**Kick-off: frame kit for a 10-inch long-range camera drone**

Pilots who film and map in mountains need a four-motor frame that carries a large battery and survives rough landings. We sell it without motors, cameras, battery or flight electronics. We are a small drone-frame maker. Volume is 1,000 a year at a middle price.

**Flight**
- Propellers are 254 mm. Each motor pulls up to 40 N and mounts on four M3 screws on a 19 mm circle, with an 8 mm hole for its shaft end.
- Payload: a 1.5 kg six-cell pack on 25 mm straps, and a 160 g action camera with its mass centre 40 mm from its M5 hinge. Lightest take-off mass with both is 2.8 kg.
- Frame mass: 650 g at most.
- Without propellers and payload it fits a case 550 x 370 x 70 mm.
- The action camera sees 100 degrees across without a propeller in view.

**What buyers fit**
- Flight controller: 20 or 30.5 mm square, M3. Speed controller: up to 46 mm square.
- Video transmitter: 20 or 25.5 mm square with M2, or 30.5 mm with M3. It needs cooling.
- Flight camera: 30 g, 19 to 20 mm wide, M2 side screws. It tilts 0 to 35 degrees by hand and stays put in flight.
- Satellite receiver 20 x 20 x 6 mm; antenna stems of 4.2 mm (control) and 3.5 to 4.8 mm (video).

**Power and service**
- XT60 plug, 22.2 V: 30 A steady, 60 A in a climb, 200 A for 5 s. No spark on connection.
- USB-C access with the body closed. Coloured lights on both sides.
- A broken arm is changed in the field with hand keys, with the electronics left in place.
- Expect grass, dust and hard landings, but no rain.

**Workshop limits**
- We stock no carbon- or glass-epoxy structural sheet.
- Our printers run rigid plastic only.

## Design

## What full thrust does to the frame

Four motors give 160 N. At 2.8 kg that is 160 / 2.8 = 57 m/s². Three loads follow:

- Battery deck: 1.5 kg x 57 = about 85 N.
- Action camera hinge: 0.16 x 57 x 0.040 = 0.36 N m.
- Flight camera tilt: its farther screw is 16.5 mm from the axis, so 0.03 x 57 x 0.0165 = 0.03 N m.

The arms are the hard case: 40 N acts upward at the end of a lever of about 200 mm.

## Keeping propellers apart and out of the picture

Front motors stand 422 mm apart, rear motors 364 mm, and front to rear is 267 mm. Front and rear discs clear each other by 12.6 mm. From the action camera's hinge, 16.5 mm ahead of the front motors, the discs leave 115 degrees free.

| Choice | Taken | Alternative | Why it loses |
|---|---|---|---|
| Motor layout | wide front | square, same disc gap | only about 52 degrees of view from the same hinge position |
| Arms | four, clamped | one piece with the floor | one broken arm scraps the floor and strips the electronics |
| Arm sheet | 8 mm carbon-epoxy | 6 mm aluminium | about 67 g heavier, less stiff, and stays bent after a crash |
| Battery | on the deck | under the belly | needs legs taller than the pack; the case leaves 7 mm |
| Camera tilt | friction hinge | clamped arc slot | needs a tool at each change |

The aluminium figure comes from about 19,700 mm² of arm outline: 319 g at 6 mm against 252 g in 8 mm carbon-epoxy. Aluminium would also have only about 60% of the stiffness. With phenolic arms and clamp plates my mass budget would be 567 g. Their 204 cm³ weigh 0.2 g/cm³ more in carbon-epoxy, which adds 41 g: 608 g, so only 42 g remains.

## Arms that come out by two screws

Each arm is 16 x 8 mm at mid-span and spreads toward its root around triangular windows. It lies between two 3 mm plates. An M4 screw holds it at the plate's ear, and an M3 screw rises through the root into a standoff. Left and right roots end 0.4 mm apart. Screw heads above the roots are countersunk into the middle plate, so the arm slides out beneath them.

The rear arm is the worst. At its ear screw, 216.5 mm from the motor, the windows and the hole leave 16 mm of width:

40 x 216.5 / (16 x 8² / 6) = 51 MPa.

I estimate about the same, 52 MPa, in the clamp plates. That is roughly all phenolic bears for long. It would also flex too far: at 7 GPa, a constant 16 x 8 mm arm over 208 mm rises 40 x 208³ / (3 x 7,000 x 683) = 25 mm.

So the arms and both clamp plates are carbon-epoxy. We stock no such sheet and buy them ready cut. The order asks for at least 300 MPa in bending, which is 300 / 52 = 5.8 times the load, and for 50 GPa along each arm. The same arm then rises 40 x 208³ / (3 x 50,000 x 683) = 3.5 mm; the wider root reduces this somewhat. The plates' sheet also has layers at 45 degrees, in line with the rear arms.

## A 25 mm bay under the battery

The levels are pad 3, floor 3, arms 8, middle plate 3, bay 25 and deck 2 mm. Press nut, two dampers and lock nut take 18.5 mm of the bay, and straps cross above them. Four 25 mm standoffs stand on the middle plate. Four 36 mm ones stand on the floor, beyond the middle plate's ends. Ten M3 screws hold the deck.

The side panels bulge to 52 mm overall, which leaves 46.4 mm between the light boards for the speed controller. The strap slots are in these panels. A rail bears on the deck's edge and a ledge hooks under it, so strap pull goes into the deck.

The transmitter sits on a 30 x 30 x 5 mm finned sink with a 1 mm thermal pad. Air enters at the nose and leaves through slots at the panel ends and louvres in the tail.

## Two cameras in the nose

Two aluminium cheeks join floor and deck. With the flight camera level they reach ahead of its side plates; at full tilt the plates stand about 1 mm ahead of them and would take a frontal knock first. That stays open: the cheeks must reach further forward, or the plates be cut back, before release. Each plate hangs on one countersunk M2 screw. A 1 mm silicone washer, squeezed to 0.9 mm, gives an estimated 0.08 N m a side: 0.16 N m against the 0.03 needed. A pin in a blind groove stops the tilt at 0 and 35 degrees.

The action camera fork has 3.2 mm gaps and a captive M5 lock nut. I expect its clamp to hold about 1 N m against 0.36.

## Battery current and small leads

The XT60 plug faces up in the tail. Two 12 AWG leads curve down to an upright board whose switch closes slowly, which prevents the spark. At an estimated 0.37 milliohm, 200 A makes 200² x 0.00037 = 15 W for 5 s. There is no main fuse, because a blown one would stop the motors in flight. The floor's carbon conducts, so the board stands on a 0.1 mm PVC film.

The same board supplies 5 V to both light boards through keyed three-core leads. Each lead has a loop of slack so that its panel can lift off. A USB-C extension ends at a window in the left panel. The right panel has no window, because an unused one would only let dust in.

## How each piece is made for 1,000 kits

| Pieces | Material | Process | What it asks of the shape |
|---|---|---|---|
| Arms, floor, middle plate | carbon-epoxy | bought ready routed | flat, with rounded inside corners |
| Deck | phenolic laminate | routed | flat, with rounded inside corners |
| Cheeks, camera plates, heat sink | 6061-T6 | milled, anodised | pockets open to the cutter |
| Standoffs | 6061-T6 | turned, tapped | 5 mm round |
| Side panels | PC-ABS | moulded | 2 mm wall, 1 degree draft |
| Arm guards, chin bumper | TPU | moulded | draft; guards stretch on |
| Camera fork, tail mount, antenna mast and holder | PA12 | powder printed | holes that let powder out |
| Battery and belly pads | rubber, 3 mm | die-cut | flat outline |
| Thermal pad, camera washers | silicone, 1 mm | die-cut | flat outline |
| Floor film | PVC, 0.1 mm | die-cut | flat outline |
| Lenses | acrylic | laser-cut | 0.8 mm sheet |
| Light and power boards | FR4 | reflowed, lacquered | outline and holes |

The guards reach 4,000 a year and the panels come in pairs, so moulds pay. The printed pieces have side pockets and inner ducts that would need several slides in a mould. Screws, nuts, dampers, plug, cap and USB lead are bought.

## Building and repairing it

1. Press the ear nuts into the floor, stick on the insulating film and lay on the arms.
2. Build the middle deck with its seats and heat sink, then clamp it down.
3. Add standoffs, chin bumper and the two cage sides.
4. Solder plug, leads and power board on the bench, push them into the tail mount from below, and lower it over the rear standoffs.
5. Screw on the deck, plug in the lights, and fit panels, antenna mast and camera fork.
6. Finish with pads, guards and cap.

A front arm needs two screws out, besides the four that move its motor to the new arm. A rear arm also needs its side panel off, because the panel covers the ear screw.

## Check against the brief

| Target | Verdict |
|---|---|
| 40 N at each motor | to be tested: 51 MPa in the arm and about 52 in the plates are about a sixth of the 300 MPa ordered, and the arm rises about 3.5 mm; no full-thrust flight before a load and vibration test |
| 1.5 kg pack, 85 N | to be tested on the 2 mm deck |
| 650 g | met on budget only: 608 g, which leaves 42 g, or 6%; a complete kit must be weighed to confirm it |
| Case 550 x 370 x 70 mm | met: about 498 x 330 x 63 mm |
| 100 degree view | met: 115 degrees from the hinge, and still 100 with the lens 33 mm to one side |
| Motor and board patterns | hole patterns met; a 46 mm controller has 0.2 mm a side, less the tape behind the light board, so its fit is to be tested on the soft dampers, and the panels' bulge must widen if it touches |
| Transmitter cooling | to be tested |
| Flight camera tilt 0 to 35 degrees | range met; 20.2 mm between the plates takes a 20 mm camera, but a 19 mm one needs a 0.6 mm shim a side, which the kit lacks and must add; friction to be tested |
| Action camera | fit met; clamp and sharpness of the pictures to be tested |
| Receiver and antennas | fits met; spring clips to be tested |
| 25 mm straps | met: slots at least 30 mm long |
| 30, 60 and 200 A | 30 A is the plug's full rating, and 200 A is over six times it: its maker must confirm both peaks, or the brief must allow a larger plug, and neither answer is in yet; the power board at 30 A, and everything at 60 and 200 A, to be tested |
| No spark | to be tested |
| USB-C access, side lights | USB-C access met, for a flight controller whose port faces the nose; lights to be tested |
| Arm change | met; the rear needs a panel off |
| Grass, dust, landings | panels keep most grass out, but vents admit dust, so the kit's boards have a protective lacquer, and its manual asks for the same on the buyer's, with sockets, open solder pads and pressure sensors masked; landings to be tested, once the cheeks lead the camera plates at full tilt too |
| Middle price | not costed |

An arm that breaks in flight drops 2.8 kg on whoever is below. That is why I take carbon-epoxy for the arms and both clamp plates, though it costs more than phenolic, and no kit may be released until they have passed the load and vibration test. The rigid nylon fork also passes more vibration to the action camera than a soft one would. Whether the pictures stay sharp is open: if test footage blurs, the fork needs a soft layer beneath it and under its screw heads.

design.py (build123d, millimetres) builds the pieces and their assembly, and ends with product, the parts list, where each made piece names the folder of its shop programs. Its other words: bodies: what moves as one, the first standing still; joins: how the copies of a body hold; joints: a tree, each at 0 in the pose drawn; holds_by: the pair that keeps a setting, or hand, or load; loose: taken away before the rest moves; stops: copies that meet at the end of a range; cables: drawn only; order: each copy with the way it comes from, and how far; show: about six seconds of the product at work; carries: the load of its use; yearly: how many are made in a year; spec: the ratings, loads, sizes and flows of such a product; tools: tool points with their payload. Part 1 of 2:

FILE: design.py
"""V2: frame kit for a 10-inch long-range quadcopter. The nose points to -y, the left side is +x."""

import math
from functools import cache

from build123d import *


# ---- Fits
M2, M3, M4, M5 = 2, 3, 4, 5
M2_CLEAR, M3_CLEAR, M4_CLEAR, M5_CLEAR = 2.2, 3.2, 4.2, 5.2
M3_CORE = 2.5
M2_SINK, M3_SINK = 4.5, 6  # for the heads of ISO 10642 M2 and DIN 7991 M3
M3_PRESS_NUT, M4_PRESS_NUT = (4.2, 6.3, 1.5), (5.4, 7.9, 2)  # shank, body and height
TAPPING, TAPPING_PILOT, TAPPING_CLEAR = 2.2, 1.7, 2.4
DRAFT = 1

# ---- Levels
BOTTOM_T, ARM_T, MIDDLE_T, TOP_T, PAD_T = 3, 8, 3, 2, 3
BAY_H = 25
BOTTOM_Z = PAD_T
ARM_Z = BOTTOM_Z + BOTTOM_T
MIDDLE_Z = ARM_Z + ARM_T
FLOOR_Z = MIDDLE_Z + MIDDLE_T
TOP_Z = FLOOR_Z + BAY_H
DECK_Z = TOP_Z + TOP_T

# ---- Arms: u runs outward from the rotor axis, v toward the tail. A third number is a corner's radius.
FRONT_MOTOR, FRONT_SWEEP = (211, -100), -9
REAR_MOTOR, REAR_SWEEP = (182, 165), 43.7
FRONT_EAR_U, REAR_EAR_U = -183, -216.5
ARM_HALF, ARM_CHAMFER = 8, 0.5
MOTOR_CIRCLE, MOTOR_RELIEF = 19, 8  # 19 mm M3 pattern of 28xx to 33xx motors
MOTOR_PAD = [(-26, ARM_HALF, 25), (-5, 13.7, 4), (0, 10.4, 2.2), (5, 13.7, 4), (21, 9.6, 30), (40, 0, 3.5)]
TIP_WINDOW = [(11.3, -4.3, 2), (22.7, -1.4, 1.6), (22.7, 1.4, 1.6), (11.3, 4.3, 2)]
STRUT_U, STRUT_BLEND = -108, 60
FRONT_STRUT, REAR_STRUT = 11.3, 8.6  # degrees by which the trailing edge opens
FRONT_WINDOWS = [[(-139.5, 7.2, 1.2), (-139.5, 9.8, 1.2), (-196, 19.8, 2), (-196, 7.2, 2)]]
REAR_WINDOWS = [[(-139, 4.6, 1.2), (-139, 7.4, 1.2), (-188.5, 14.5, 1.2), (-175, 4.6, 2)],
                [(-186.5, 4.6, 1.2), (-205, 17.3, 2), (-222, 19.8, 2), (-231, 6.8, 2), (-213, 6.8, 4), (-207, 4.6, 4)]]
ROOT_GAP, REAR_ROOT_Y = 0.2, -1.5  # the roots end just short of the centre line
FRONT_ROOT_V = 25.7  # the root widens no further, so that it slides out through the panel's notch

# ---- Seats and standoffs
STACK_Y, VIDEO_Y = -21, 29
LARGE_PATTERN, WHOOP_PATTERN, SMALL_PATTERN = 30.5, 25.5, 20  # standard board squares
POST_X, POST_D, POST_THREAD, POST_CHAMFER = 12, 5, 10, 0.3
SHORT_POST_Y, NOSE_POST_Y, TAIL_POST_Y = (STACK_Y - 26, STACK_Y + 26), -92, 65
LONG_POST_H = TOP_Z - ARM_Z
STACK_ACCESS_D, VIDEO_ACCESS_D = 6, 4.2  # a driver reaches these screws through the bottom plate
WIRE_SLOT = (26, 8)

# ---- Plates: the left half, from nose to tail
EAR_R, DECK_HALF = 8, 18.5
CHIN = [(0, -134, 8), (16, -128.8, 3), (19, -125.5, 3)]
BOTTOM_NOSE = [*CHIN, (19, -99, 3), (22, -93, 3)]
BOTTOM_WAIST, MIDDLE_WAIST, WAIST_FRONT_Y = 22.5, 20, -45
TAIL_HALF, TAIL_BACK = 16, [(16, 78, 1), (12, 83.5, 1)]
BOTTOM_TAIL = [(20.5, 49.5, 10), (17.5, 61.5, 10), *TAIL_BACK]  # it closes the tail mount from below
FRONT_EAR_TIP = 45.5
MIDDLE_TAIL = (18.4, 48.5)
BROW = [(11, -122.5, 1.2), (11, -127.5, 1), (16.5, -128, 2), (19.5, -125, 2), (19.5, -113, 3), (16, -107.5, 2), (10.5, -106.5, 1.2), (19.5, -92, 2)]
TOP_TAIL = [(DECK_HALF, -87, 5), (DECK_HALF, 50, 15), (16.5, 61, 10), (16, 69, 3)]
PAD_HALF = [(14, -82.5, 2), (DECK_HALF, -80, 2), (DECK_HALF, 51, 8), (15, 60.5, 3)]
BELLY_HALF = [*PAD_HALF[:2], (DECK_HALF, -55, 2), (8.5, -50, 2), (8.5, 8, 2), (DECK_HALF, 13, 2), *PAD_HALF[2:]]  # its waist leaves the root and stack screws free
PAD_HOLE, VENT_R = 5.7, 1.2
CHEVRON_X, CHEVRON_LENGTH = (4, 13.3), 9.2
CHEVRONS = [(-67.5, 6.3), (-45, 6.3), (-27, 6.3), (15.5, -5.7), (33.3, -5.7)]  # start and skew
END_VENT_Y, END_VENT = (-76, 54), [(6, -3.6), (9.5, 0), (6, 3.6)]
CENTRE_VENT_Y, CENTRE_VENT = -1.3, [(0, -9.3), (5.5, -4.5), (5.5, 4.5), (0, 9.3)]

# ---- Nose cage: outlines in y and z
CHEEK_X, CHEEK_T, WEB_T, CHEEK_CHAMFER = 13.5, 5, 2, 1
CHEEK_SCREW_X, CHEEK_FOOT_Y, CHEEK_TOP_Y, CHEEK_THREAD, CHEEK_DRILL = CHEEK_X + CHEEK_T / 2, (-121.5, -112.5), -118.5, 5.8, 6.6
CHEEK_FRONT = [(-127.5, TOP_Z), (-138, 23, 3), (-125.5, ARM_Z)]
CHEEK_BACK_Y = -94.8
CHEEK_RECESS = [(-107.5, ARM_Z), (-109.5, 13.6, 1), (-124.2, 13.6, 2.2), (-132, 23.6, 2.2), (-127.6, 31.8, 2.2), (-113.5, 31.8, 1), (-109, TOP_Z)]
CHEEK_PLATE, CHEEK_RIM = [*CHEEK_FRONT, (CHEEK_BACK_Y, ARM_Z, 2), (CHEEK_BACK_Y, TOP_Z, 2)], [*CHEEK_FRONT, *CHEEK_RECESS]
CHEEK_HOLES = [*[(y, ARM_Z, -1) for y in CHEEK_FOOT_Y], (CHEEK_TOP_Y, TOP_Z, 1)]  # y, z and the way it opens
INTAKE, INTAKE_W = ((-111, 25), (-104, 32.5)), 4
TILT_AXIS, TILT_RANGE = (-122, 34), 35  # each camera plate hangs on a countersunk screw from the inside
STOP_RADIUS, STOP_LENGTH, STOP_DEPTH, STOP_PLAY = 7, 4, 1.2, 0.2  # a pin in the plate runs in a blind groove of the cheek
CAMERA_HOLES = [(-119.5, 25.3), (-121.5, 17.55)]  # M2 side screws of a 20 mm camera, or of a 19 mm one with its shims: one, or two 8 mm apart
CAMERA_SEAT, CAMERA_ACCESS_D = (4.2, 1.3), 4.6  # their heads pass the cheek, sink into the plate and swing behind the cheek
CAMERA_HALF, CAMERA_PLATE_T, CAMERA_CHAMFER = 10.1, 2.5, 0.5
CAMERA_PLATE = [(-134.5, 22.7, 2), (-123.5, 10.7, 2), (-115, 10.7, 2), (-110, 25, 2), (-113.5, 37.7, 2), (-124.5, 37.7, 2)]
INSERT_T, INSERT_D, INSERT_HOLE = 1, 7.5, 2.5  # squeezed to 0.9 by the tilt screw: about 0.08 N m a side
PANEL_SCREW, PANEL_BOSS_D = (-98, 25.5), 6

# ---- Chin bumper and arm guards, TPU 95A
BUMPER_WALL, BUMPER_Z, BUMPER_BACK_Y, BUMPER_PLAY = 2.2, (1, 7), -103.5, 0.1
SKID_W, HEAD_POCKET_D, BUMPER_WEB = 8.6, 6.2, 1.2
GUARD_WALL, GUARD_GRIP, GUARD_BEAD, GUARD_Z, GUARD_SOLE = 2, 0.4, 0.9, 2, 2  # stretched over the pad; the bead hooks over its point
GUARD_DRAFT = 0.7
GUARD_HEAD_D = 5.9  # the motor screws' heads pass the sole and clamp the arm itself; they key the guard
GUARD_SIDE = [(-17.7, GUARD_Z), (45, GUARD_Z), (45, 15.8), (22, 15.8, 2), (19, 12.8, 2), (1, 12.8, 4), (-5, 9.4, 6), (-17.5, 7.6, 1.2)]
GUARD_FOOT, GUARD_FOOT_R = [(-20.5, -13.5, 7.5, 0), (-25.5, -11, 8, ARM_Z)], 1.5  # from u, to u, half width, height
FOOT_CORE = [(-20, -13.5, 5.7, GUARD_Z), (-23.3, -13, 6, ARM_Z)]
GUARD_HOLLOW = [(-11, 11.6, 1), (-5, 13.3, 3.6), (0, 10.2, 2.4), (5, 13.3, 3.6), (21, 9.2, 30), (39.5, 0, 3.3)]  # room for the motor screws' heads

# ---- Action camera mount: three-prong GoPro fork, M5
FORK_AXIS, FORK_R, FORK_HALF, FORK_HEEL_Y = (-116.5, 55.5), 7.5, 12.5, -103
PRONG_T, PRONG_GAP = 3, 3.2
THUMB_SEAT_D, THUMB_SEAT_X = 10, -(1.5 * PRONG_T + PRONG_GAP)  # the camera's thumb screw bears here, and so reaches through the nut
MOUNT_T, MOUNT_EAR_T, MOUNT_WEB = 3.5, 2.5, 1.5
MOUNT_BACK = [(16, -87.5, 2), (12, -83.3, 2)]
MOUNT_EAR = [(FORK_HALF, -106), (25, -106), (25, -130), (9, -130), (9, BROW[0][1]), (FORK_HALF, BROW[0][1])]
MOUNT_POCKET_AF, M5_NUT, NUT_GRIP = 6.6, (8, 4.7, 6.2), 0.18  # ISO 7040 M5: flats, body, height

# ---- Side panels: outlines in y and z, heights in x
PANEL_X, PANEL_WALL, PANEL_PLAY = 20.5, 2, 0.2
PANEL_LIP_X, PANEL_TOP = CHEEK_X + WEB_T + PANEL_PLAY, TOP_Z - PANEL_PLAY
RAIL_Z = DECK_Z - 0.4
RAIL = [(49, PANEL_TOP), (47.5, RAIL_Z), (-82, RAIL_Z), (-83.5, PANEL_TOP)]  # it lies against the top plate's edge, which takes the straps' inward pull
PANEL_KNEE, PANEL_BROW_Y, PANEL_CHIN_Y, NOSE_SLOPE = (-109, 26), -93.5, -90.2, 35
PANEL_TURN_Y, PANEL_END_Y, TAIL_SLOPE = 49.5, 61.5, 14
OVER_EAR, OVER_ARM = FLOOR_Z + 0.2, MIDDLE_Z + 0.2
PANEL_EDGE = [(-96.4, ARM_Z), (-80, ARM_Z), (-80, OVER_EAR), (-75, 21.3), (-56, 21.3), (-48, OVER_EAR), (-43, OVER_EAR), (-43, ARM_Z),
              (-1.5, ARM_Z), (-1.5, OVER_EAR), (5.5, OVER_EAR), (10.5, 22), (18.5, 22), (24.8, OVER_EAR), (24.8, OVER_ARM), (45, OVER_ARM), (45, ARM_Z),
              (PANEL_END_Y, ARM_Z), (PANEL_END_Y, PANEL_TOP), *RAIL, (-99.9, PANEL_TOP), (-106, 35.5), (-104.4, 34.6), (-113, 26), (-102, 14.4), (-103.5, 13.5)]
LENS_Y, LENS_Z, BULGE_X = STACK_Y, 24.6, 26
BULGE_HALF = [(24.5, -6.2), (30.8, 0), (24.5, 6.2)]
PANEL_SWELLS = [  # height, top face, and how far each flank runs out
    (22, [(-99.5, 18.2), (-82.5, 0), (-40, 0), (-40, 32.7), (-46.5, 32.7), (-53.5, 25.7), (-77.5, 25.7), (-85, 18.2)], [0.6] * 8),  # sill
    (24.6, [(-81.5, 18.2), (-38, 18.2), (-38, 24.7), (-74.7, 24.7)], [0.6] * 4),  # hood over the front motor wires
    (25.6, [(-46.5, 17.4), (1.5, 17.4), (1.5, 24), (-46.5, 24)], [19, 0.3, 0.3, 0.3]),  # skirt
    (23.5, [(-2, 18.2), (27, 18.2), (19.5, 24.7), (-2, 24.7)], [0.6] * 4),  # hood over the rear motor wires
    (BULGE_X, [(LENS_Y + s * y, LENS_Z + s * z) for s in (1, -1) for y, z in BULGE_HALF], [0.3, 3, 3.2, 3, 0.3, 0.3]),  # light bulge: room for a speed controller 46 mm square
    (23, [(20, 30), (25.5, 24.7), (41.5, 24.7), (47, 30), (41.5, 35.3), (25.5, 35.3)], [1.4] * 6),  # badge
]
LENS_HALF, LENS_T, LENS_PLAY, REBATE_T = [(23, -4.5), (27.5, 0), (23, 4.5)], 0.8, 0.3, 1
LIGHT_WINDOW, LIGHT_WINDOW_AT = (40, 4.4), 3.4  # the lamps and the lead's joints stand in it
BADGE_AT, BADGE_HALF, BADGE_DEPTH = (33.5, 30), [(3.3, -3.8), (7, 0), (3.3, 3.8)], 0.5
BADGE_GILL = [(5.6, -3.3), (7.6, -3.3), (10.8, 0), (7.6, 3.3), (5.6, 3.3), (8.8, 0)]
STRAP_Z, USB_AT, USB_WINDOW, OUTLET_Y, OUTLET_Z = (38.6, 40.8), (-71.75, 30.8), (12.5, 7), (55.5, 57.5), (29, 39)
PANEL_OPENINGS = [*[[(a + 2.5, STRAP_Z[0]), (b - 2.5, STRAP_Z[0]), (b, STRAP_Z[1]), (a, STRAP_Z[1])] for a, b in ((-40, -1), (10, 45.5))],  # for 25 mm straps
                  [(OUTLET_Y[a], OUTLET_Z[b]) for a, b in ((0, 0), (1, 0), (1, 1), (0, 1))]]  # air outlet
USB_OPENING = [(USB_AT[0] + a * USB_WINDOW[0] / 2, USB_AT[1] + b * USB_WINDOW[1] / 2) for a, b in ((-1, -1), (1, -1), (1, 1), (-1, 1))]  # for a USB-C plug, on the left only
PANEL_GROOVE, GROOVE_DEPTH = [(-51, 39.8), (-46.2, 34.6), (-44.4, 34.6), (-49.2, 39.8)], 0.6
LEDGE_Y, LEDGE_T, LEDGE_X = (-52, 48), PANEL_TOP - STRAP_Z[1], POST_X + POST_D / 2 + PANEL_PLAY  # it hooks under the top plate, which takes the straps' upward pull
CLIP_AT, CLIP_RIB, CLIP_GAP = (13.5, 30), (4, 1.2, 2.5), 1.2  # two ribs that grip the light lead
TAIL_SCREW, TAIL_SPOT_X, SPOT_D = (57.5, 24), 17.8, 4.8

# ---- Boards
LIGHT_BOARD, LIGHT_PEG_AT, LIGHT_PEG_D, LIGHT_CLEAR = (48, 8.2, 0.8), -20.5, 1.8, 2  # taped flat to the bulge's floor and located by its peg
LIGHT_X = BULGE_X - PANEL_WALL - LIGHT_BOARD[2]
LIGHT_LEAD_AT, LIGHT_LEAD_PITCH, LAMP_PITCH = 20, 2.2, 8
POWER_BOARD, POWER_Y, BOARD_R = (29, 34, 1.6), 54, 1
FLOOR_FILM_T, FLOOR_FILM_HALF = 0.1, [(13, 50.8), (13, 52.4), (14.5, 52.4), (14.5, 54), (11.8, 54), (11.8, 55.4)]  # it fills the foot of the tail mount's board bay
POWER_Z = ARM_Z + FLOOR_FILM_T + POWER_BOARD[1] / 2
BATTERY_PAD_Y, OUTLET_PAD_Y, WIRE_BORE, SOCKET_AT = -11.4, 4.6, 2.8, (7.5, 12.5)  # holes for 12 AWG
LEAD_NOTCH = [(6, -POWER_BOARD[1] / 2), (4.5, 2 - POWER_BOARD[1] / 2)]  # the receiver's and antenna's leads pass under the board with their plugs
SINK, SINK_R, SINK_BASE, CHANNEL_W, CHANNEL_PITCH, CHANNELS = (30, 30, 5), 3, 1.5, 2.2, 3.2, 5
THERMAL_PAD_HALF, THERMAL_PAD_T = [(4.5, -13, 1), (13, -4.5, 1), (13, 4.5, 1), (4.5, 13, 1)], 1  # it clears the screws of all three squares
SOCKET, SOCKET_MOUTH, SOCKET_GRIP, PLUG_GRIP_H = (5, 2.9, 4.25), (4, 1.9, 3), 0.06, 2  # JST SH, three poles, upright
DAMPER_M3, DAMPER_M2 = (6, 4.2, 6.5), (4.5, 3.2, 5)  # rim, waist, height
USB_SHELL, USB_MOUTH, USB_BOARD, USB_HOLES = (7.3, 8.9, 3.2), (6.2, 8.3, 2.6), (20, 12, 1.2), (10.5, 17)  # USB Type-C receptacle; its board's holes, measured from the mouth
USB_X, USB_SPACER = PANEL_X - PANEL_WALL - PANEL_PLAY, (4, 11)
USB_GRIP, USB_BLADE, USB_PLUG_Y = (11, 10, 5), (8.25, 6.6, 2.4), -50  # the lead's plug waits ahead of the stack for a flight controller whose port faces the nose

# ---- Tail
PLUG_Y, PLUG_BODY, PLUG_PINS, PLUG_EARS, PLUG_SCREWS, PLUG_SHROUD, CUP_H = 77, (15.8, 8.2, 16), 7.2, (27, 3), 20.5, (1, 8), 4.5  # XT60E-M
COLLAR_TOP, COLLAR_HALF = 46.5, [(11, 69.3, 1), (14, 72, 1), (14, 80, 1), (11, 83.5, 1)]
CAP_LID, CAP_TAB, CAP_DEPTH = (21, 9.4, 2), (10, 2.5, 3.5), 4
TAB_FLARE = 2
WING_Y, WING_X, BOARD_BAY_X, TUNNEL_HALF, PRINT_PLAY = 50.6, 13.3, 12, 8.3, 0.2
LOUVRE, LOUVRE_Z, LOUVRE_PITCH, LOUVRES = (15, 2), 14, 3.6, 3  # air outlet in the back wall
TAIL_WALL, SLEEVE_H, PILOT_BOSS_D = 1.6, 4, 4.8
HIP_HALF, HIP_Y, HIP_TOP, HIP_HOLES, PILOT_DEPTH = 17.5, (62.5, 75), 24, [(69.8, 15.5), (72, 9)], 6
HIP_SLOT_AT, HIP_SLOT, HIP_SLOT_DEPTH = (65.5, 12.2), (8, 2.6), 0.8
TRAY_HALF, NECK_HALF, TRAY_POCKET = 12.5, 11, (20.6, 4.6)
RECEIVER_H, LIP_W, LIP_T, LIP_SLIT, LIP_RUN = 6.2, 8, 1.3, 1, 8  # a fixed lip in front, and one behind that springs with a strip of the floor
HOOK, BARB = (1.6, 1.8, 0), (1.1, 2.3, 0.3)  # each lip's overhang, its rise over the receiver, and how far its lead-in runs past the wall
TRAY_SIDE = [(84.5, 21), (111, 9), (114, 14), (93, 27.3)]  # its top has a pocket for a 20 mm satellite receiver
NECK_SIDE = [(82, 22.1), TRAY_SIDE[0], TRAY_SIDE[3], (82, 34.3)]
LUG_T, LUG_SCREW, LUG_SIDE = 2, (96, 12.3), [(92.5, 9, 2), (99.5, 9, 2), (99.5, 15), (92.5, 18)]
STEM_D, STEM_SLIT, STEM_Z, JAW_T, JAW_GAP = 4.2, 3.7, 10.2, 0.9, 0.9  # two thin jaws, each of which gives 0.25 mm
TUBE_FOOT, TUBE_LEAN, TUBE_LENGTH, TUBE_D, TUBE_BORE = (81, 17), 37, 39.5, 10, 5
TONGUE, TONGUE_W, TONGUE_SLIT, TONGUE_NIB = (6, 36), 2.6, 0.8, (2.1, 5)  # a spring in the tube's back wall; its nib presses on stems of 3.5 to 4.8 mm
MAST_FLANGE, MAST_FLANGE_T = [(66.5, 5.5, 2), (75, 5.5, 2), (88, 20, 2), (81, 25.5, 2), (66.5, 19, 2)], 4.5
BORE_RUN_OUT, COAX_WAY = 6, (79.5, 7)  # the lead leaves the mast through its flange and enters the tail's right flank


# ---- Sketch helpers
UP, DOWN = (Align.CENTER, Align.CENTER, Align.MIN), (Align.CENTER, Align.CENTER, Align.MAX)


def outline(points):
    """A face from its corners; a corner's third number is its radius."""
    with BuildSketch() as sketch:
        with BuildLine():
            if any(len(p) > 2 for p in points):
                FilletPolyline([p[:2] for p in points], radius=[p[2] if len(p) > 2 else 0 for p in points], close=True)
            else:
                Polyline(points, close=True)
        make_face()
    face = sketch.face()
    return face if face.normal_at().Z > 0 else -face


def both_sides(half):
    """Corners of an outline that is symmetric about x = 0."""
    return [*half, *[(-p[0], *p[1:]) for p in reversed(half) if p[0]]]


def both_flanks(half):
    """Corners of an outline that is symmetric about an arm's axis."""
    return [*[(p[0], -p[1], *p[2:]) for p in half if p[1]], *reversed(half)]


def moved(points, x, y):
    return [(p[0] + x, p[1] + y, *p[2:]) for p in points]


def grown(points, by):
    """Corners of a counter-clockwise outline whose sides are moved outward, all alike or each by its own distance."""
    by = by if isinstance(by, list) else [by] * len(points)
    sides = [(Vector(b[:2]) - Vector(a[:2])).normalized() for a, b in zip(points, [*points[1:], points[0]])]
    corners = []
    for k, p in enumerate(points):
        before, after = sides[k - 1], sides[k]
        turn = before.cross(after).Z
        at = Vector(p[:2]) + (after * by[k - 1] - before * by[k]) / -turn
        corners.append((at.X, at.Y, *[r + by[k] if turn > 0 else r for r in p[2:]]))
    return corners


def frustum(low, z0, high, z1):
    """A solid with flat flanks between two outlines."""
    return Solid.make_loft([Wire.make_polygon([(*p, z) for p in points]) for points, z in ((low, z0), (high, z1))], ruled=True)


def drafted(points, z0, z1, sign=1):
    """A prism that narrows upward (sign 1) or widens upward (sign -1) by the mould's draft."""
    return frustum(points, z0, grown(points, -sign * (z1 - z0) * math.tan(math.radians(DRAFT))), z1)


def square(pitch, y):
    return [(sx * pitch / 2, y + sy * pitch / 2) for sy in (-1, 1) for sx in (1, -1)]


def pairs(x, *ys):
    return [(side * x, y) for y in ys for side in (1, -1)]


def xy(location, *point):
    at = (location * Pos(*point)).position
    return at.X, at.Y


def edge_at(arm, u, v, opening, x=None, y=None):
    """Where an arm's edge, which leaves (u, v) toward the root, crosses that x or y of the frame."""
    (x0, y0), (x1, y1) = xy(arm, u, v), xy(arm, u - 1, v + math.tan(math.radians(opening)))
    t = (x - x0) / (x1 - x0) if y is None else (y - y0) / (y1 - y0)
    return x0 + t * (x1 - x0), y0 + t * (y1 - y0)


FRONT_ARM, REAR_ARM = Pos(*FRONT_MOTOR) * Rot(0, 0, FRONT_SWEEP), Pos(*REAR_MOTOR) * Rot(0, 0, REAR_SWEEP)
FRONT_EAR, REAR_EAR = xy(FRONT_ARM, FRONT_EAR_U, 0), xy(REAR_ARM, REAR_EAR_U, 0)
EAR_SCREWS = pairs(*FRONT_EAR) + pairs(*REAR_EAR)
SHORT_POSTS, NOSE_POSTS, TAIL_POSTS = pairs(POST_X, *SHORT_POST_Y), pairs(POST_X, NOSE_POST_Y), pairs(POST_X, TAIL_POST_Y)
CHEEK_FEET, CHEEK_TOPS = pairs(CHEEK_SCREW_X, *CHEEK_FOOT_Y), pairs(CHEEK_SCREW_X, CHEEK_TOP_Y)
STACK_SCREWS, VIDEO_SCREWS = square(LARGE_PATTERN, STACK_Y), square(WHOOP_PATTERN, VIDEO_Y)
CHIN_SCREWS, HEEL_SCREWS = CHEEK_FEET[:2], CHEEK_FEET[2:]
MOTOR_HOLES = square(MOTOR_CIRCLE / math.sqrt(2), 0)
STOP_PIN = (TILT_AXIS[0] + STOP_RADIUS, TILT_AXIS[1])
USB_SCREWS = [(USB_X - back, USB_AT[0]) for back in USB_HOLES]
MIDDLE_SINKS = [(M2_CLEAR, M2_SINK, [*VIDEO_SCREWS, *square(SMALL_PATTERN, VIDEO_Y), *USB_SCREWS]), (M3_CLEAR, M3_SINK, square(LARGE_PATTERN, VIDEO_Y))]
PLUG_FOOT_Z = COLLAR_TOP - PLUG_BODY[2]
BATTERY_PADS, OUTLET_PADS = pairs(-PLUG_PINS / 2, BATTERY_PAD_Y), pairs(PLUG_PINS / 2, OUTLET_PAD_Y)


def arm_body(arm, root_corners, windows, ear_u, post_y):
    root = [(*xy(arm.inverse(), *p), 2) for p in root_corners]
    with BuildPart() as part:
        with BuildSketch():
            add(outline([*both_flanks(MOTOR_PAD), (STRUT_U, ARM_HALF, STRUT_BLEND), *root]))
        extrude(amount=ARM_T)
        chamfer([e for e in part.edges() if e.bounding_box().size.Z < 0.01], ARM_CHAMFER)
        with BuildSketch():
            add([outline(window) for window in (TIP_WINDOW, *windows)])
            Circle(MOTOR_RELIEF / 2)
            with Locations(*MOTOR_HOLES, xy(arm.inverse(), POST_X, post_y)):
                Circle(M3_CLEAR / 2)
            with Locations((ear_u, 0)):
                Circle(M4_CLEAR / 2)
        extrude(amount=ARM_T, mode=Mode.SUBTRACT)
    return part.part


def make_front_arm():
    shoulder_u = STRUT_U - (FRONT_ROOT_V - ARM_HALF) / math.tan(math.radians(FRONT_STRUT))
    root = [xy(FRONT_ARM, shoulder_u, FRONT_ROOT_V), *[edge_at(FRONT_ARM, 0, v, 0, x=ROOT_GAP) for v in (FRONT_ROOT_V, -ARM_HALF)]]
    return arm_body(FRONT_ARM, root, FRONT_WINDOWS, FRONT_EAR_U, SHORT_POST_Y[0])


def make_rear_arm():
    root = [edge_at(REAR_ARM, STRUT_U, ARM_HALF, REAR_STRUT, x=ROOT_GAP), (ROOT_GAP, REAR_ROOT_Y), edge_at(REAR_ARM, 0, -ARM_HALF, 0, y=REAR_ROOT_Y)]
    return arm_body(REAR_ARM, root, REAR_WINDOWS, REAR_EAR_U, SHORT_POST_Y[1])


def ears(waist):
    """The corners of a clamp plate's two left ears, with the waist between them."""
    front_y, rear_y = FRONT_EAR[1] - EAR_R, REAR_EAR[1] + EAR_R
    return [(FRONT_EAR_TIP, front_y, EAR_R), (waist + 3, WAIST_FRONT_Y - 3, 4), (waist, WAIST_FRONT_Y, 3),
            (*edge_at(REAR_ARM, 0, -ARM_HALF, 0, x=waist), 3), (*edge_at(REAR_ARM, 0, -ARM_HALF, 0, y=rear_y), EAR_R)]


def make_bottom_plate():
    lobes = ears(BOTTOM_WAIST)
    with BuildPart() as part:
        with BuildSketch():
            add(outline(both_sides([*BOTTOM_NOSE, (BOTTOM_NOSE[-1][0], lobes[0][1], 2.2), *lobes, (BOTTOM_TAIL[0][0], lobes[-1][1], 2.2), *BOTTOM_TAIL])))
            with Locations(*SHORT_POSTS, *NOSE_POSTS, *TAIL_POSTS, *CHEEK_FEET):
                Circle(M3_CLEAR / 2, mode=Mode.SUBTRACT)
            with Locations(*EAR_SCREWS):
                Circle(M4_PRESS_NUT[0] / 2, mode=Mode.SUBTRACT)
            with Locations(*STACK_SCREWS):
                Circle(STACK_ACCESS_D / 2, mode=Mode.SUBTRACT)
            with Locations(*VIDEO_SCREWS):
                Circle(VIDEO_ACCESS_D / 2, mode=Mode.SUBTRACT)
        extrude(amount=BOTTOM_T)
    return part.part


def make_middle_plate():
    lobes = ears(MIDDLE_WAIST)
    with BuildPart() as part:
        with BuildSketch():
            add(outline(both_sides([*lobes, (MIDDLE_TAIL[0], lobes[-1][1], 1.2), (*MIDDLE_TAIL, 3)])))
            with Locations(*SHORT_POSTS, *square(SMALL_PATTERN, STACK_Y)):
                Circle(M3_CLEAR / 2, mode=Mode.SUBTRACT)
            with Locations(*EAR_SCREWS):
                Circle(M4_CLEAR / 2, mode=Mode.SUBTRACT)
            with Locations(*STACK_SCREWS):
                Circle(M3_PRESS_NUT[0] / 2, mode=Mode.SUBTRACT)
            with Locations((0, STACK_Y)):
                SlotOverall(*WIRE_SLOT, rotation=90, mode=Mode.SUBTRACT)
        extrude(amount=MIDDLE_T)
        for bore, sink, places in MIDDLE_SINKS:  # the heads lie flush, so that the arms clamp flat and slide out under them
            with Locations(*[Plane((*p, 0), z_dir=(0, 0, -1)) for p in places]):
                CounterSinkHole(bore / 2, sink / 2, counter_sink_angle=90)
    return part.part


def deck_vents():
    """The cut-outs that the top plate and its pad share."""
    inner, outer = CHEVRON_X
    vents = [[(side * inner, y), (side * outer, y + skew), (side * outer, y + skew + CHEVRON_LENGTH), (side * inner, y + CHEVRON_LENGTH)]
             for y, skew in CHEVRONS for side in (1, -1)]
    vents += [moved(both_sides(END_VENT), 0, y) for y in END_VENT_Y] + [moved(both_sides(CENTRE_VENT), 0, CENTRE_VENT_Y)]
    return [[(*p, VENT_R) for p in vent] for vent in vents]


def make_top_plate():
    with BuildPart() as part:
        with BuildSketch():
            add(outline(both_sides([*BROW, *TOP_TAIL])))
            add([outline(vent) for vent in deck_vents()], mode=Mode.SUBTRACT)
            with Locations(*SHORT_POSTS, *NOSE_POSTS, *TAIL_POSTS, *CHEEK_TOPS):
                Circle(M3_CLEAR / 2, mode=Mode.SUBTRACT)
        extrude(amount=TOP_T)
    return part.part


def make_battery_pad():
    with BuildPart() as part:
        with BuildSketch():
            add(outline(both_sides(PAD_HALF)))
            add([outline(vent) for vent in deck_vents()], mode=Mode.SUBTRACT)
            with Locations(*SHORT_POSTS):
                Circle(PAD_HOLE / 2, mode=Mode.SUBTRACT)
        extrude(amount=PAD_T)
    return part.part


def make_belly_pad():
    with BuildPart() as part:
        with BuildSketch():
            add(outline(both_sides(BELLY_HALF)))
            with Locations(*VIDEO_SCREWS):
                Circle(PAD_HOLE / 2, mode=Mode.SUBTRACT)
        extrude(amount=PAD_T)
    return part.part


def make_thermal_pad():
    with BuildPart() as part:
        with BuildSketch():
            add(outline(both_sides(THERMAL_PAD_HALF)))
        extrude(amount=THERMAL_PAD_T)
    return part.part


def make_floor_film():
    """It insulates the power board from the floor, whose carbon conducts."""
    with BuildPart() as part:
        with BuildSketch():
            add(outline(both_sides(FLOOR_FILM_HALF)))
        extrude(amount=FLOOR_FILM_T)
    return part.part


# ---- Aluminium pieces. Cheeks and camera plates lie flat: their x and y are the frame's y and z.
def stop_groove():
    """The stop pin's way; its ends stop the camera's tilt."""
    with BuildSketch() as sketch:
        with BuildLine(mode=Mode.PRIVATE) as swing:
            CenterArc(TILT_AXIS, STOP_RADIUS, 0, -TILT_RANGE)
        SlotArc(swing.edge(), M2_CLEAR)
    return sketch.face()


def intake_slot():
    with BuildSketch() as sketch:
        SlotCenterPoint((Vector(INTAKE[0]) + Vector(INTAKE[1])) / 2, INTAKE[1], INTAKE_W)
    return sketch.face()


def make_left_cheek():
    with BuildPart() as part:
        with BuildSketch():
            add(outline(CHEEK_PLATE))
        extrude(amount=WEB_T)
        with BuildSketch():
            add(outline(CHEEK_RIM))
            with Locations(PANEL_SCREW):
                Circle(PANEL_BOSS_D / 2)
        extrude(amount=CHEEK_T)
        chamfer(part.edges().group_by(Axis.Z)[-1].sort_by(lambda e: e.bounding_box().min.X)[:3], CHEEK_CHAMFER)
        with BuildSketch():
            with Locations(*CAMERA_HOLES):
                Circle(CAMERA_ACCESS_D / 2)
            add(intake_slot())
            with Locations(TILT_AXIS, PANEL_SCREW):
                Circle(M2 / 2)
        extrude(amount=CHEEK_T, mode=Mode.SUBTRACT)
        with BuildSketch():
            add(stop_groove())
        extrude(amount=STOP_DEPTH, mode=Mode.SUBTRACT)
        for y, z, way in CHEEK_HOLES:
            with Locations(Plane((y, z, CHEEK_T / 2), z_dir=(0, way, 0))):
                Hole(M3 / 2, CHEEK_THREAD)
                Hole(M3_CORE / 2, CHEEK_DRILL)
    return part.part


def make_right_cheek():
    return mirror(make_left_cheek(), Plane.XY)


def make_left_camera_plate():
    with BuildPart() as part:
        with BuildSketch():
            add(outline(CAMERA_PLATE))
        extrude(amount=CAMERA_PLATE_T)
        chamfer([e for e in part.edges() if e.bounding_box().size.Z < 0.01], CAMERA_CHAMFER)
        with Locations(STOP_PIN):
            Hole(M2 / 2)
        with Locations(Plane((*TILT_AXIS, 0), z_dir=(0, 0, -1))):
            CounterSinkHole(M2_CLEAR / 2, M2_SINK / 2, counter_sink_angle=90)
        with Locations(*[(*p, CAMERA_PLATE_T) for p in CAMERA_HOLES]):
            CounterBoreHole(M2_CLEAR / 2, CAMERA_SEAT[0] / 2, CAMERA_SEAT[1])
    return part.part


def make_right_camera_plate():
    return mirror(make_left_camera_plate(), Plane.XY)


def make_camera_insert():
    with BuildPart() as part:
        with BuildSketch():
            Circle(INSERT_D / 2)
            Circle(INSERT_HOLE / 2, mode=Mode.SUBTRACT)
        extrude(amount=INSERT_T)
    return part.part


def standoff(length):
    with BuildPart() as part:
        with BuildSketch():
            Circle(POST_D / 2)
        extrude(amount=length)
        chamfer(part.edges().filter_by(GeomType.CIRCLE), POST_CHAMFER)
        Hole(M3_CORE / 2)
        with Locations((0, 0, 0), (0, 0, length)):
            Hole(M3 / 2, POST_THREAD)
    return part.part


def make_short_standoff():
    return standoff(BAY_H)


def make_long_standoff():
    return standoff(LONG_POST_H)


def make_heat_sink():
    """The transmitter lies on its thermal pad, pressed down by the lock nuts through the dampers; air runs through the channels below."""
    with BuildPart() as part:
        with BuildSketch():
            RectangleRounded(*SINK[:2], SINK_R)
            with Locations(*square(WHOOP_PATTERN, 0), *square(SMALL_PATTERN, 0)):
                Circle(M2 / 2, mode=Mode.SUBTRACT)
        extrude(amount=SINK[2])
        with BuildSketch():
            with GridLocations(CHANNEL_PITCH, 0, CHANNELS, 1):
                Rectangle(CHANNEL_W, SINK[1])
        extrude(amount=SINK[2] - SINK_BASE, mode=Mode.SUBTRACT)
    return part.part


# ---- Moulded pieces
def make_arm_guard():
    pad = both_flanks(MOTOR_PAD)
    top = GUARD_SIDE[2][1]
    lean = (top - GUARD_Z) * math.tan(math.radians(GUARD_DRAFT))
    blunt = [pad[0][:2], *pad[1:-1], pad[-1][:2]]
    with BuildPart() as part:
        for z, wall in ((GUARD_Z, GUARD_WALL), (top + 1, GUARD_WALL - lean)):
            with BuildSketch(Plane.XY.offset(z)):
                add(outline(grown(blunt, wall)))
        loft(ruled=True)
        with BuildSketch(Plane.XZ):
            add(outline(GUARD_SIDE))
        extrude(amount=MOTOR_CIRCLE, both=True, mode=Mode.INTERSECT)
        for z, grip in ((ARM_Z, GUARD_GRIP), (MIDDLE_Z, GUARD_GRIP - lean * ARM_T / (top - GUARD_Z))):
            with BuildSketch(Plane.XY.offset(z)):
                add(outline(grown(blunt, -grip)))
        loft(ruled=True, mode=Mode.SUBTRACT)
        with BuildSketch(Plane.XY.offset(MIDDLE_Z)):
            add(outline(grown(blunt, -GUARD_BEAD)))
        extrude(amount=top - MIDDLE_Z, mode=Mode.SUBTRACT)
        add(guard_hollow(), mode=Mode.SUBTRACT)
        add(guard_wedge(GUARD_FOOT))
        add(guard_wedge(FOOT_CORE), mode=Mode.SUBTRACT)
        with BuildSketch(Plane.XY.offset(ARM_Z)):
            add(outline(TIP_WINDOW))
            Circle(MOTOR_RELIEF / 2)
            with Locations(*MOTOR_HOLES):
                Circle(GUARD_HEAD_D / 2)
        extrude(amount=-GUARD_SOLE, mode=Mode.SUBTRACT)
    return part.part


def guard_wedge(sections):
    """The landing foot at a guard's inner end, or its hollow."""
    with BuildPart() as part:
        for start, end, half, z in sections:
            with BuildSketch(Plane.XY.offset(z)):
                with Locations(((start + end) / 2, 0)):
                    RectangleRounded(end - start, 2 * half, GUARD_FOOT_R)
        loft(ruled=True)
    return part.part


def guard_hollow():
    with BuildPart() as part:
        with BuildSketch(Plane.XY.offset(GUARD_Z)):
            add(outline(both_flanks(GUARD_HOLLOW)))
        extrude(amount=ARM_Z - GUARD_SOLE - GUARD_Z, taper=DRAFT)
    return part.part


def bumper_head_pockets():
    """The front screws hold the bumper; the rear ones pass it and clamp the plate itself."""
    with BuildPart() as part:
        for screws, depth in ((CHIN_SCREWS, BOTTOM_Z - BUMPER_WEB), (HEEL_SCREWS, BOTTOM_Z)):
            with BuildSketch():
                with Locations(*screws):
                    Circle(HEAD_POCKET_D / 2)
            extrude(amount=depth)
    return part.part


def make_chin_bumper():
    low, high = BUMPER_Z
    half = CHIN[-1][0]
    with BuildPart() as part:
        with BuildSketch(Plane.XY.offset(low)):
            add(outline(grown(both_sides([*CHIN, (half, BUMPER_BACK_Y - BUMPER_WALL, 0.1)]), BUMPER_WALL)))
        extrude(amount=high - low, taper=DRAFT)
        with BuildSketch():
            with Locations(*pairs(CHEEK_SCREW_X, sum(CHEEK_FOOT_Y) / 2)):
                SlotCenterToCenter(CHEEK_FOOT_Y[1] - CHEEK_FOOT_Y[0], SKID_W, rotation=90)
        extrude(amount=low)
        with BuildSketch(Plane.XY.offset(BOTTOM_Z)):
            add(outline(grown(both_sides([*CHIN, (half, BUMPER_BACK_Y + 5)]), BUMPER_PLAY)))
        extrude(amount=high, taper=-DRAFT, mode=Mode.SUBTRACT)
        add(bumper_head_pockets(), mode=Mode.SUBTRACT)
        with Locations(*CHIN_SCREWS):
            Hole(M3_CLEAR / 2)
    return part.part


@cache
def panel_form(wall):
    """All that lies behind the panel's outer face, or behind a face that is wall further in."""
    knee = Vector(*PANEL_KNEE, PANEL_X)
    facets = [Plane((0, 0, PANEL_X)), Plane((PANEL_TURN_Y, 0, PANEL_X), z_dir=Vector(0, 0, 1).rotate(Axis.Y, TAIL_SLOPE))]
    for end in (Vector(PANEL_BROW_Y, TOP_Z, PANEL_X), Vector(PANEL_CHIN_Y, ARM_Z, PANEL_X)):
        facets.append(Plane(knee, z_dir=(end - knee).cross(Vector(-1, 0, -math.tan(math.radians(NOSE_SLOPE)))) * math.copysign(1, end.Y - knee.Y)))
    with BuildPart() as part:
        Box(300, 160, 80)
        for facet in facets:
            split(bisect_by=facet.offset(-wall), keep=Keep.BOTTOM)
        for height, face, runs in PANEL_SWELLS:
            rise = height - PANEL_X
            inset = [wall * math.tan(math.atan2(rise, run) / 2) for run in runs]
            foot = grown(face, [run * (rise + 0.2) / rise - i for run, i in zip(runs, inset)])
            add(frustum(foot, PANEL_X - 0.2 - wall, grown(face, [-i for i in inset]), height - wall))
        with Locations((0, 0, PANEL_LIP_X)):
            Box(300, 160, 40, align=(Align.CENTER, Align.CENTER, Align.MAX))
    return part.part


@cache
def side_panel(usb_window):
    """It lies flat: its x, y and z are the frame's y, z and x."""
    through = (PANEL_LIP_X, BULGE_X + 1)
    with BuildPart() as part:
        lean = (through[1] - through[0]) * math.tan(math.radians(DRAFT))
        gate_side = PANEL_EDGE.index(RAIL[1])
        add(frustum(PANEL_EDGE, through[0], grown(PANEL_EDGE, [0 if k == gate_side else -lean for k in range(len(PANEL_EDGE))]), through[1]))
        add(panel_form(0), mode=Mode.INTERSECT)
        add(panel_form(PANEL_WALL), mode=Mode.SUBTRACT)
        with Locations((LENS_Y + LIGHT_PEG_AT, LENS_Z, LIGHT_X)):
            Cylinder(LIGHT_PEG_D / 2, LIGHT_BOARD[2], align=UP)
        add(drafted(PANEL_GROOVE, PANEL_X - GROOVE_DEPTH, PANEL_X, -1), mode=Mode.SUBTRACT)
        add(drafted(grown(moved(both_sides(LENS_HALF), LENS_Y, LENS_Z), LENS_PLAY), BULGE_X - REBATE_T, through[1], -1), mode=Mode.SUBTRACT)
        add(drafted(moved(both_sides(BADGE_HALF), *BADGE_AT), PANEL_SWELLS[-1][0] - BADGE_DEPTH, through[1], -1), mode=Mode.SUBTRACT)
        gills = [moved([(side * y, z) for y, z in BADGE_GILL[::side]], *BADGE_AT) for side in (1, -1)]
        for opening in (*PANEL_OPENINGS, *([USB_OPENING] if usb_window else []), *gills):
            add(drafted(opening, *through, -1), mode=Mode.SUBTRACT)
        inside = PANEL_X - PANEL_WALL
        ledge = [(LEDGE_Y[0], PANEL_TOP - LEDGE_T), (LEDGE_Y[1], PANEL_TOP - LEDGE_T), (LEDGE_Y[1], PANEL_TOP), (LEDGE_Y[0], PANEL_TOP)]
        add(frustum(grown(ledge, -(inside - LEDGE_X) * math.tan(math.radians(DRAFT))), LEDGE_X, ledge, inside))
        with Locations((*CLIP_AT, inside)):
            with GridLocations(0, CLIP_GAP + CLIP_RIB[1], 1, 2):
                Box(*CLIP_RIB, align=DOWN)
        with Locations((LENS_Y + LIGHT_WINDOW_AT, LENS_Z, BULGE_X)):
            Box(*LIGHT_WINDOW, PANEL_WALL, align=DOWN, mode=Mode.SUBTRACT)
        with Locations(PANEL_SCREW):
            Hole(M2_CLEAR / 2)
        with Locations((*TAIL_SCREW, PANEL_X)):
            CounterBoreHole(TAPPING_CLEAR / 2, SPOT_D / 2, PANEL_X - TAIL_SPOT_X)
    return part.part


def make_left_panel():
    return side_panel(True)


def make_right_panel():
    return mirror(side_panel(False), Plane.XY)


def make_light_lens():
    with BuildPart() as part:
        with BuildSketch():
            add(outline([(*p, 0.6) for p in both_sides(LENS_HALF)]))
        extrude(amount=LENS_T)
    return part.part


# ---- Printed pieces
def make_action_camera_mount():
    y, z = FORK_AXIS[0], FORK_AXIS[1] - DECK_Z
    with BuildPart() as part:
        with BuildSketch():
            add(outline(both_sides([*BROW, *MOUNT_BACK])))
        extrude(amount=MOUNT_T)
        with BuildSketch(Plane.XY.offset(MOUNT_EAR_T)):
            for side in (1, -1):
                add(outline([(side * x, v) for x, v in MOUNT_EAR]))
        extrude(amount=MOUNT_T, mode=Mode.SUBTRACT)
        with BuildSketch(Plane.YZ):
            with BuildLine():
                crown = CenterArc((y, z), FORK_R, 35, 155)
                Polyline(crown @ 1, (BROW[0][1], MOUNT_T), (BROW[0][1], MOUNT_WEB), (FORK_HEEL_Y - 4, MOUNT_WEB), (FORK_HEEL_Y, MOUNT_T), crown @ 0)
            make_face()
        extrude(amount=FORK_HALF, both=True)
        with BuildSketch(Plane.XY.offset(MOUNT_T)):
            with Locations(*pairs((PRONG_T + PRONG_GAP) / 2, y)):
                Rectangle(PRONG_GAP, 4 * FORK_R)
        extrude(amount=z + FORK_R, mode=Mode.SUBTRACT)
        with BuildSketch(Plane.YZ.offset(FORK_HALF)):
            with Locations((y, z)):
                RegularPolygon((M5_NUT[0] - NUT_GRIP) / 2, 6, major_radius=False)
        extrude(amount=-M5_NUT[2], mode=Mode.SUBTRACT)
        with Locations(Plane((-FORK_HALF, y, z), z_dir=(-1, 0, 0))):
            CounterBoreHole(M5_CLEAR / 2, THUMB_SEAT_D / 2, FORK_HALF + THUMB_SEAT_X)
        with BuildSketch(Plane.XY.offset(MOUNT_WEB)):
            with Locations(*CHEEK_TOPS):
                Circle(HEAD_POCKET_D / 2)
            with Locations(*NOSE_POSTS):
                RegularPolygon(MOUNT_POCKET_AF / 2, 6, major_radius=False, rotation=30)
        extrude(amount=MOUNT_T, mode=Mode.SUBTRACT)
        with Locations(*CHEEK_TOPS, *NOSE_POSTS):
            Hole(M3_CLEAR / 2)
    return part.part


def panel_inside_x(y):
    slope = math.radians(TAIL_SLOPE)
    return PANEL_X - (y - PANEL_TURN_Y) * math.tan(slope) - PANEL_WALL / math.cos(slope)


def tray_planes():
    """The sloping top and underside of the receiver tray."""
    (a, b, c, d) = [Vector(0, *p) for p in TRAY_SIDE]
    return [Plane((p + q) / 2, x_dir=(1, 0, 0), z_dir=Vector(1, 0, 0).cross(q - p)) for p, q in ((d, c), (a, b))]


def tray_lip(overhang, rise, lead_in):
    """Side view of a lip on the pocket's end wall: x runs outward from the pocket's middle, y up from its floor."""
    wall = TRAY_POCKET[0] / 2
    return outline([(wall, 0), (wall + LIP_T, 0), (wall + LIP_T, RECEIVER_H + rise), (wall + lead_in, RECEIVER_H + rise),
                    (wall - overhang, RECEIVER_H + 0.3), (wall - overhang, RECEIVER_H), (wall, RECEIVER_H)])


def cap_tab(play=0.0):
    """Front view of the cap's thumb tab, or of its notch in the collar; the plug's mouth is at y = 0."""
    half, foot = CAP_TAB[0] / 2 + play, CAP_LID[2] - CAP_TAB[2] - play
    return outline(both_sides([(half, foot), (half + TAB_FLARE, play), (half + TAB_FLARE, CAP_LID[2])]))

def make_tail_mount():
    """Plug, leads and power board come in from below as one soldered unit."""
    seam, tray = PANEL_END_Y + PRINT_PLAY, tray_planes()[0]
    floor = tray.offset(-TRAY_POCKET[1])
    with BuildPart() as part:
        with BuildSketch(Plane.XY.offset(ARM_Z)):
            add(outline(both_sides([(panel_inside_x(WING_Y), WING_Y), (panel_inside_x(seam), seam), (TAIL_HALF, seam), *TAIL_BACK])))
        extrude(amount=LONG_POST_H)
        with BuildSketch(Plane.XY.offset(ARM_Z)):
            with Locations((0, sum(HIP_Y) / 2)):
                RectangleRounded(2 * HIP_HALF, HIP_Y[1] - HIP_Y[0], 0.5)
        extrude(amount=HIP_TOP - ARM_Z)
        with BuildSketch(Plane.YZ.offset(HIP_HALF - HIP_SLOT_DEPTH), Plane.YZ.offset(-HIP_HALF)):
            with Locations(HIP_SLOT_AT):
                SlotOverall(*HIP_SLOT, rotation=90)
        extrude(amount=HIP_SLOT_DEPTH, mode=Mode.SUBTRACT)
        with BuildSketch(Plane.XY.offset(TOP_Z)):
            add(outline(both_sides(COLLAR_HALF)))
        extrude(amount=COLLAR_TOP - TOP_Z)
        # Receiver tray, its neck and the lugs for the antenna holder
        for side_view, half in ((NECK_SIDE, NECK_HALF), (TRAY_SIDE, TRAY_HALF)):
            with BuildSketch(Plane.YZ):
                add(outline(side_view))
            extrude(amount=half, both=True)
        with BuildSketch(Plane.YZ.offset(TRAY_HALF - LUG_T), Plane.YZ.offset(-TRAY_HALF)):
            add(outline(LUG_SIDE))
            with Locations(LUG_SCREW):
                Circle(TAPPING_CLEAR / 2, mode=Mode.SUBTRACT)
        extrude(amount=LUG_T)
        with BuildSketch(floor):
            RectangleRounded(TRAY_POCKET[0], TRAY_POCKET[0], 0.5)
            Rectangle(LIP_W + 2 * LIP_SLIT, TRAY_POCKET[0], align=(Align.CENTER, Align.MIN))
        extrude(amount=RECEIVER_H, mode=Mode.SUBTRACT)
        with BuildSketch(floor):
            with Locations(*pairs((LIP_W + LIP_SLIT) / 2, TRAY_POCKET[0] / 2)):
                Rectangle(LIP_SLIT, 2 * LIP_RUN)
        extrude(amount=-TRAY_POCKET[1], mode=Mode.SUBTRACT)
        for end, lip in ((-1, HOOK), (1, BARB)):
            with BuildSketch(Plane(floor.origin, x_dir=floor.y_dir * end, z_dir=floor.x_dir * end)):
                add(tray_lip(*lip))
            extrude(amount=LIP_W / 2, both=True)
        with BuildSketch(Plane.XZ.offset(-PLUG_Y)):  # way for the receiver's lead
            with Locations((0, TRAY_SIDE[3][1] - 3.6)):
                Circle(STEM_D / 2)
        extrude(amount=PLUG_Y - TRAY_SIDE[3][0] - 3, mode=Mode.SUBTRACT)
        with BuildSketch(Plane.YZ):
            with Locations(COAX_WAY):
                Circle(STEM_D / 2)
        extrude(amount=-HIP_HALF, mode=Mode.SUBTRACT)
        # Hollow inside, with a boss for each screw; board bay, wire tunnel, plug shaft and standoff sleeves
        with BuildSketch(Plane.XY.offset(ARM_Z + SLEEVE_H)):
            add(outline(both_sides([(panel_inside_x(y) - TAIL_WALL, y) for y in (POWER_Y + TAIL_WALL, seam)] + [(TAIL_HALF - TAIL_WALL, y) for y in (seam + TAIL_WALL, PLUG_Y)])))
        extrude(amount=LONG_POST_H - 2 * SLEEVE_H, mode=Mode.SUBTRACT)
        for side in (1, -1):
            with Locations(*[Plane((side * (TAIL_HALF - 0.5), *p), z_dir=(side, 0, 0)) for p in (TAIL_SCREW, *HIP_HOLES)]):
                Cylinder(PILOT_BOSS_D / 2, PILOT_DEPTH - 0.5, align=DOWN)
        with BuildSketch():
            with Locations((0, WING_Y)):
                Rectangle(2 * WING_X, POWER_Y + PRINT_PLAY - WING_Y, align=(Align.CENTER, Align.MIN))
                Rectangle(2 * BOARD_BAY_X, POWER_Y + TAIL_WALL - WING_Y, align=(Align.CENTER, Align.MIN))
                Rectangle(2 * TUNNEL_HALF, PLUG_Y - WING_Y, align=(Align.CENTER, Align.MIN))
            with Locations((0, PLUG_Y)):
                SlotOverall(PLUG_EARS[0] + 2 * PRINT_PLAY, PLUG_BODY[1] + 2 * PRINT_PLAY)
            with Locations(*TAIL_POSTS):
                Circle(POST_D / 2 + PRINT_PLAY)
        extrude(amount=TOP_Z, mode=Mode.SUBTRACT)
        with Locations((0, POWER_Y - POWER_BOARD[2] / 2, ARM_Z)):
            Box(POWER_BOARD[0] + 2 * PRINT_PLAY, POWER_BOARD[2] + 2 * PRINT_PLAY, FLOOR_FILM_T + POWER_BOARD[1] + PRINT_PLAY, align=UP, mode=Mode.SUBTRACT)
        # Air passes round the board to the panels' outlets, and over it to the louvres
        with Locations((0, WING_Y, OUTLET_Z[0])):
            Box(2 * PANEL_X, OUTLET_Y[1] + 1 - WING_Y, OUTLET_Z[1] - OUTLET_Z[0], align=(Align.CENTER, Align.MIN, Align.MIN), mode=Mode.SUBTRACT)
        with BuildSketch(Plane.XZ.offset(-PLUG_Y)):
            with Locations((0, LOUVRE_Z)):
                with GridLocations(0, LOUVRE_PITCH, 1, LOUVRES):
                    SlotOverall(*LOUVRE)
        extrude(amount=PLUG_Y - TAIL_BACK[-1][1], mode=Mode.SUBTRACT)
        with Locations((0, PLUG_Y, TOP_Z)):
            Box(PLUG_BODY[0] + 2 * PRINT_PLAY, PLUG_BODY[1] + 2 * PRINT_PLAY, PLUG_BODY[2], mode=Mode.SUBTRACT)
        with BuildSketch(Plane.XZ.offset(-PLUG_Y)):
            with Locations((0, COLLAR_TOP)):
                add(cap_tab(PRINT_PLAY))
        extrude(amount=CAP_LID[1], mode=Mode.SUBTRACT)
        with Locations(*[(*p, COLLAR_TOP) for p in pairs(PLUG_SCREWS / 2, PLUG_Y)]):
            CounterBoreHole(1.35, 2.5, MOUNT_WEB, COLLAR_TOP - TOP_Z)
        for side in (1, -1):
            with Locations(Plane((side * panel_inside_x(TAIL_SCREW[0]), *TAIL_SCREW), z_dir=(side, 0, 0))):
                Hole(TAPPING_PILOT / 2, PILOT_DEPTH)
            with Locations(*[Plane((side * HIP_HALF, *p), z_dir=(side, 0, 0)) for p in HIP_HOLES]):
                Hole(TAPPING_PILOT / 2, PILOT_DEPTH)
    return part.part


def make_antenna_mast():
    """The removable tube for the video antenna. It lies flat: its x and y are the frame's y and z, and its flange is at z = 0."""
    lean, bore = math.radians(TUBE_LEAN), TUBE_BORE / 2
    tube = Plane((*TUBE_FOOT, -PRINT_PLAY - TUBE_D / 2), x_dir=(math.cos(lean), -math.sin(lean), 0))  # y runs up the tube, x through its back wall
    (root, tip), (nib, nib_length) = TONGUE, TONGUE_NIB
    with BuildPart() as part:
        with BuildSketch():
            add(outline(MAST_FLANGE))
            with Locations(*HIP_HOLES):
                Circle(TAPPING_CLEAR / 2, mode=Mode.SUBTRACT)
        extrude(amount=-MAST_FLANGE_T)
        with Locations(Plane(tube.origin, z_dir=tube.y_dir)):
            Cylinder(TUBE_D / 2, TUBE_LENGTH, align=UP)
            Cylinder(bore, TUBE_LENGTH, align=UP, mode=Mode.SUBTRACT)
            Cylinder(bore, BORE_RUN_OUT, align=DOWN, mode=Mode.SUBTRACT)
        with BuildSketch(Plane(tube.origin + tube.y_dir * root, x_dir=tube.y_dir, z_dir=tube.x_dir)):
            Rectangle(tip - root + TONGUE_SLIT, TONGUE_W + 2 * TONGUE_SLIT, align=(Align.MIN, Align.CENTER))
            Rectangle(tip - root, TONGUE_W, align=(Align.MIN, Align.CENTER), mode=Mode.SUBTRACT)
        extrude(amount=TUBE_D / 2, mode=Mode.SUBTRACT)
        with BuildSketch(tube):
            add(outline([(bore + 0.5, tip), (bore - nib, tip - nib_length + 0.5), (bore - nib, tip - nib_length - 0.5), (bore + 0.5, tip - 2 * nib_length)]))
        extrude(amount=TONGUE_W / 2, both=True)
    return part.part


def make_antenna_holder():
    """It clips the stem of the control receiver's T antenna."""
    half, jaw = TRAY_HALF - LUG_T - PRINT_PLAY / 2, STEM_D / 2 + JAW_T
    with BuildPart() as part:
        with BuildSketch(Plane.YZ):
            add(outline(LUG_SIDE))
        extrude(amount=half, both=True)
        split(bisect_by=tray_planes()[1], keep=Keep.BOTTOM)
        with BuildSketch(Plane.XZ.offset(-LUG_SCREW[0])):
            with Locations((0, STEM_Z)):
                Circle(jaw + JAW_GAP)
                Circle(jaw, mode=Mode.SUBTRACT)
                Rectangle(STEM_D, 2 * jaw, align=(Align.CENTER, Align.MIN), mode=Mode.SUBTRACT)
                Circle(STEM_D / 2)
                Rectangle(STEM_SLIT, STEM_D, align=(Align.CENTER, Align.MAX))
        extrude(amount=TRAY_HALF, both=True, mode=Mode.SUBTRACT)
        with Locations(*[Plane((side * half, *LUG_SCREW), z_dir=(side, 0, 0)) for side in (1, -1)]):
            Hole(TAPPING_PILOT / 2, PILOT_DEPTH - 0.5)
    return part.part


# ---- Circuit boards
def make_light_board():
    with BuildPart() as part:
        with BuildSketch():
            RectangleRounded(*LIGHT_BOARD[:2], BOARD_R)
            with Locations((LIGHT_PEG_AT, 0)):
                Circle(LIGHT_CLEAR / 2, mode=Mode.SUBTRACT)
        extrude(amount=LIGHT_BOARD[2])
    return part.part


def make_power_board():
    with BuildPart() as part:
        with BuildSketch():
            RectangleRounded(*POWER_BOARD[:2], BOARD_R)
            add(outline(both_sides(LEAD_NOTCH)), mode=Mode.SUBTRACT)
            with Locations(*BATTERY_PADS, *OUTLET_PADS):
                Circle(WIRE_BORE / 2, mode=Mode.SUBTRACT)
        extrude(amount=POWER_BOARD[2])
    return part.part


# ---- Bought parts
def screw(d, length, head, height, key):
    with BuildPart() as part:
        with BuildSketch(Plane.XZ):
            with BuildLine():
                rim, crown = (head / 2, 0.15 * height), (0.23 * head, height)
                Polyline(crown, (0, height), (0, -length), (0.38 * d, -length), (d / 2, 0.12 * d - length), (d / 2, 0), (head / 2, 0), rim)
                RadiusArc(crown, rim, head / 2)
            make_face()
        revolve(axis=Axis.Z)
        with BuildSketch(Plane.XY.offset(height)):
            RegularPolygon(key / 2, 6, major_radius=False)
        extrude(amount=-0.6 * height, mode=Mode.SUBTRACT)
    return part.part


def countersunk_screw(d, length, head, key):
    """Its head's top is at z = 0."""
    with BuildPart() as part:
        with BuildSketch(Plane.XZ):
            add(outline([(0, 0), (0, -length), (0.4 * d, -length), (d / 2, 0.1 * d - length), (d / 2, (d - head) / 2), (head / 2, 0)]))
        revolve(axis=Axis.Z)
        with BuildSketch():
            RegularPolygon(key / 2, 6, major_radius=False)
        extrude(amount=-0.4 * d, mode=Mode.SUBTRACT)
    return part.part


def set_screw(d, length, key):
    with BuildPart() as part:
        Cylinder(d / 2, length, align=DOWN)
        chamfer(part.edges().group_by(Axis.Z)[0], 0.12 * d)
        with BuildSketch():
            RegularPolygon(key / 2, 6, major_radius=False)
        extrude(amount=-0.75 * d, mode=Mode.SUBTRACT)
    return part.part


def lock_nut(d, flats, body, height):
    with BuildPart() as part:
        with BuildSketch():
            RegularPolygon(flats / 2, 6, major_radius=False)
        extrude(amount=body)
        Cylinder(0.47 * flats, height, align=UP)
        fillet(part.edges().group_by(Axis.Z)[-1], 0.08 * flats)
        Hole(d / 2)
    return part.part


def press_nut(d, shank, body, height):
    with BuildPart() as part:
        Cylinder(body / 2, height, align=UP)
        Cylinder(shank / 2, 0.9, align=DOWN)
        Hole(d / 2)
    return part.part
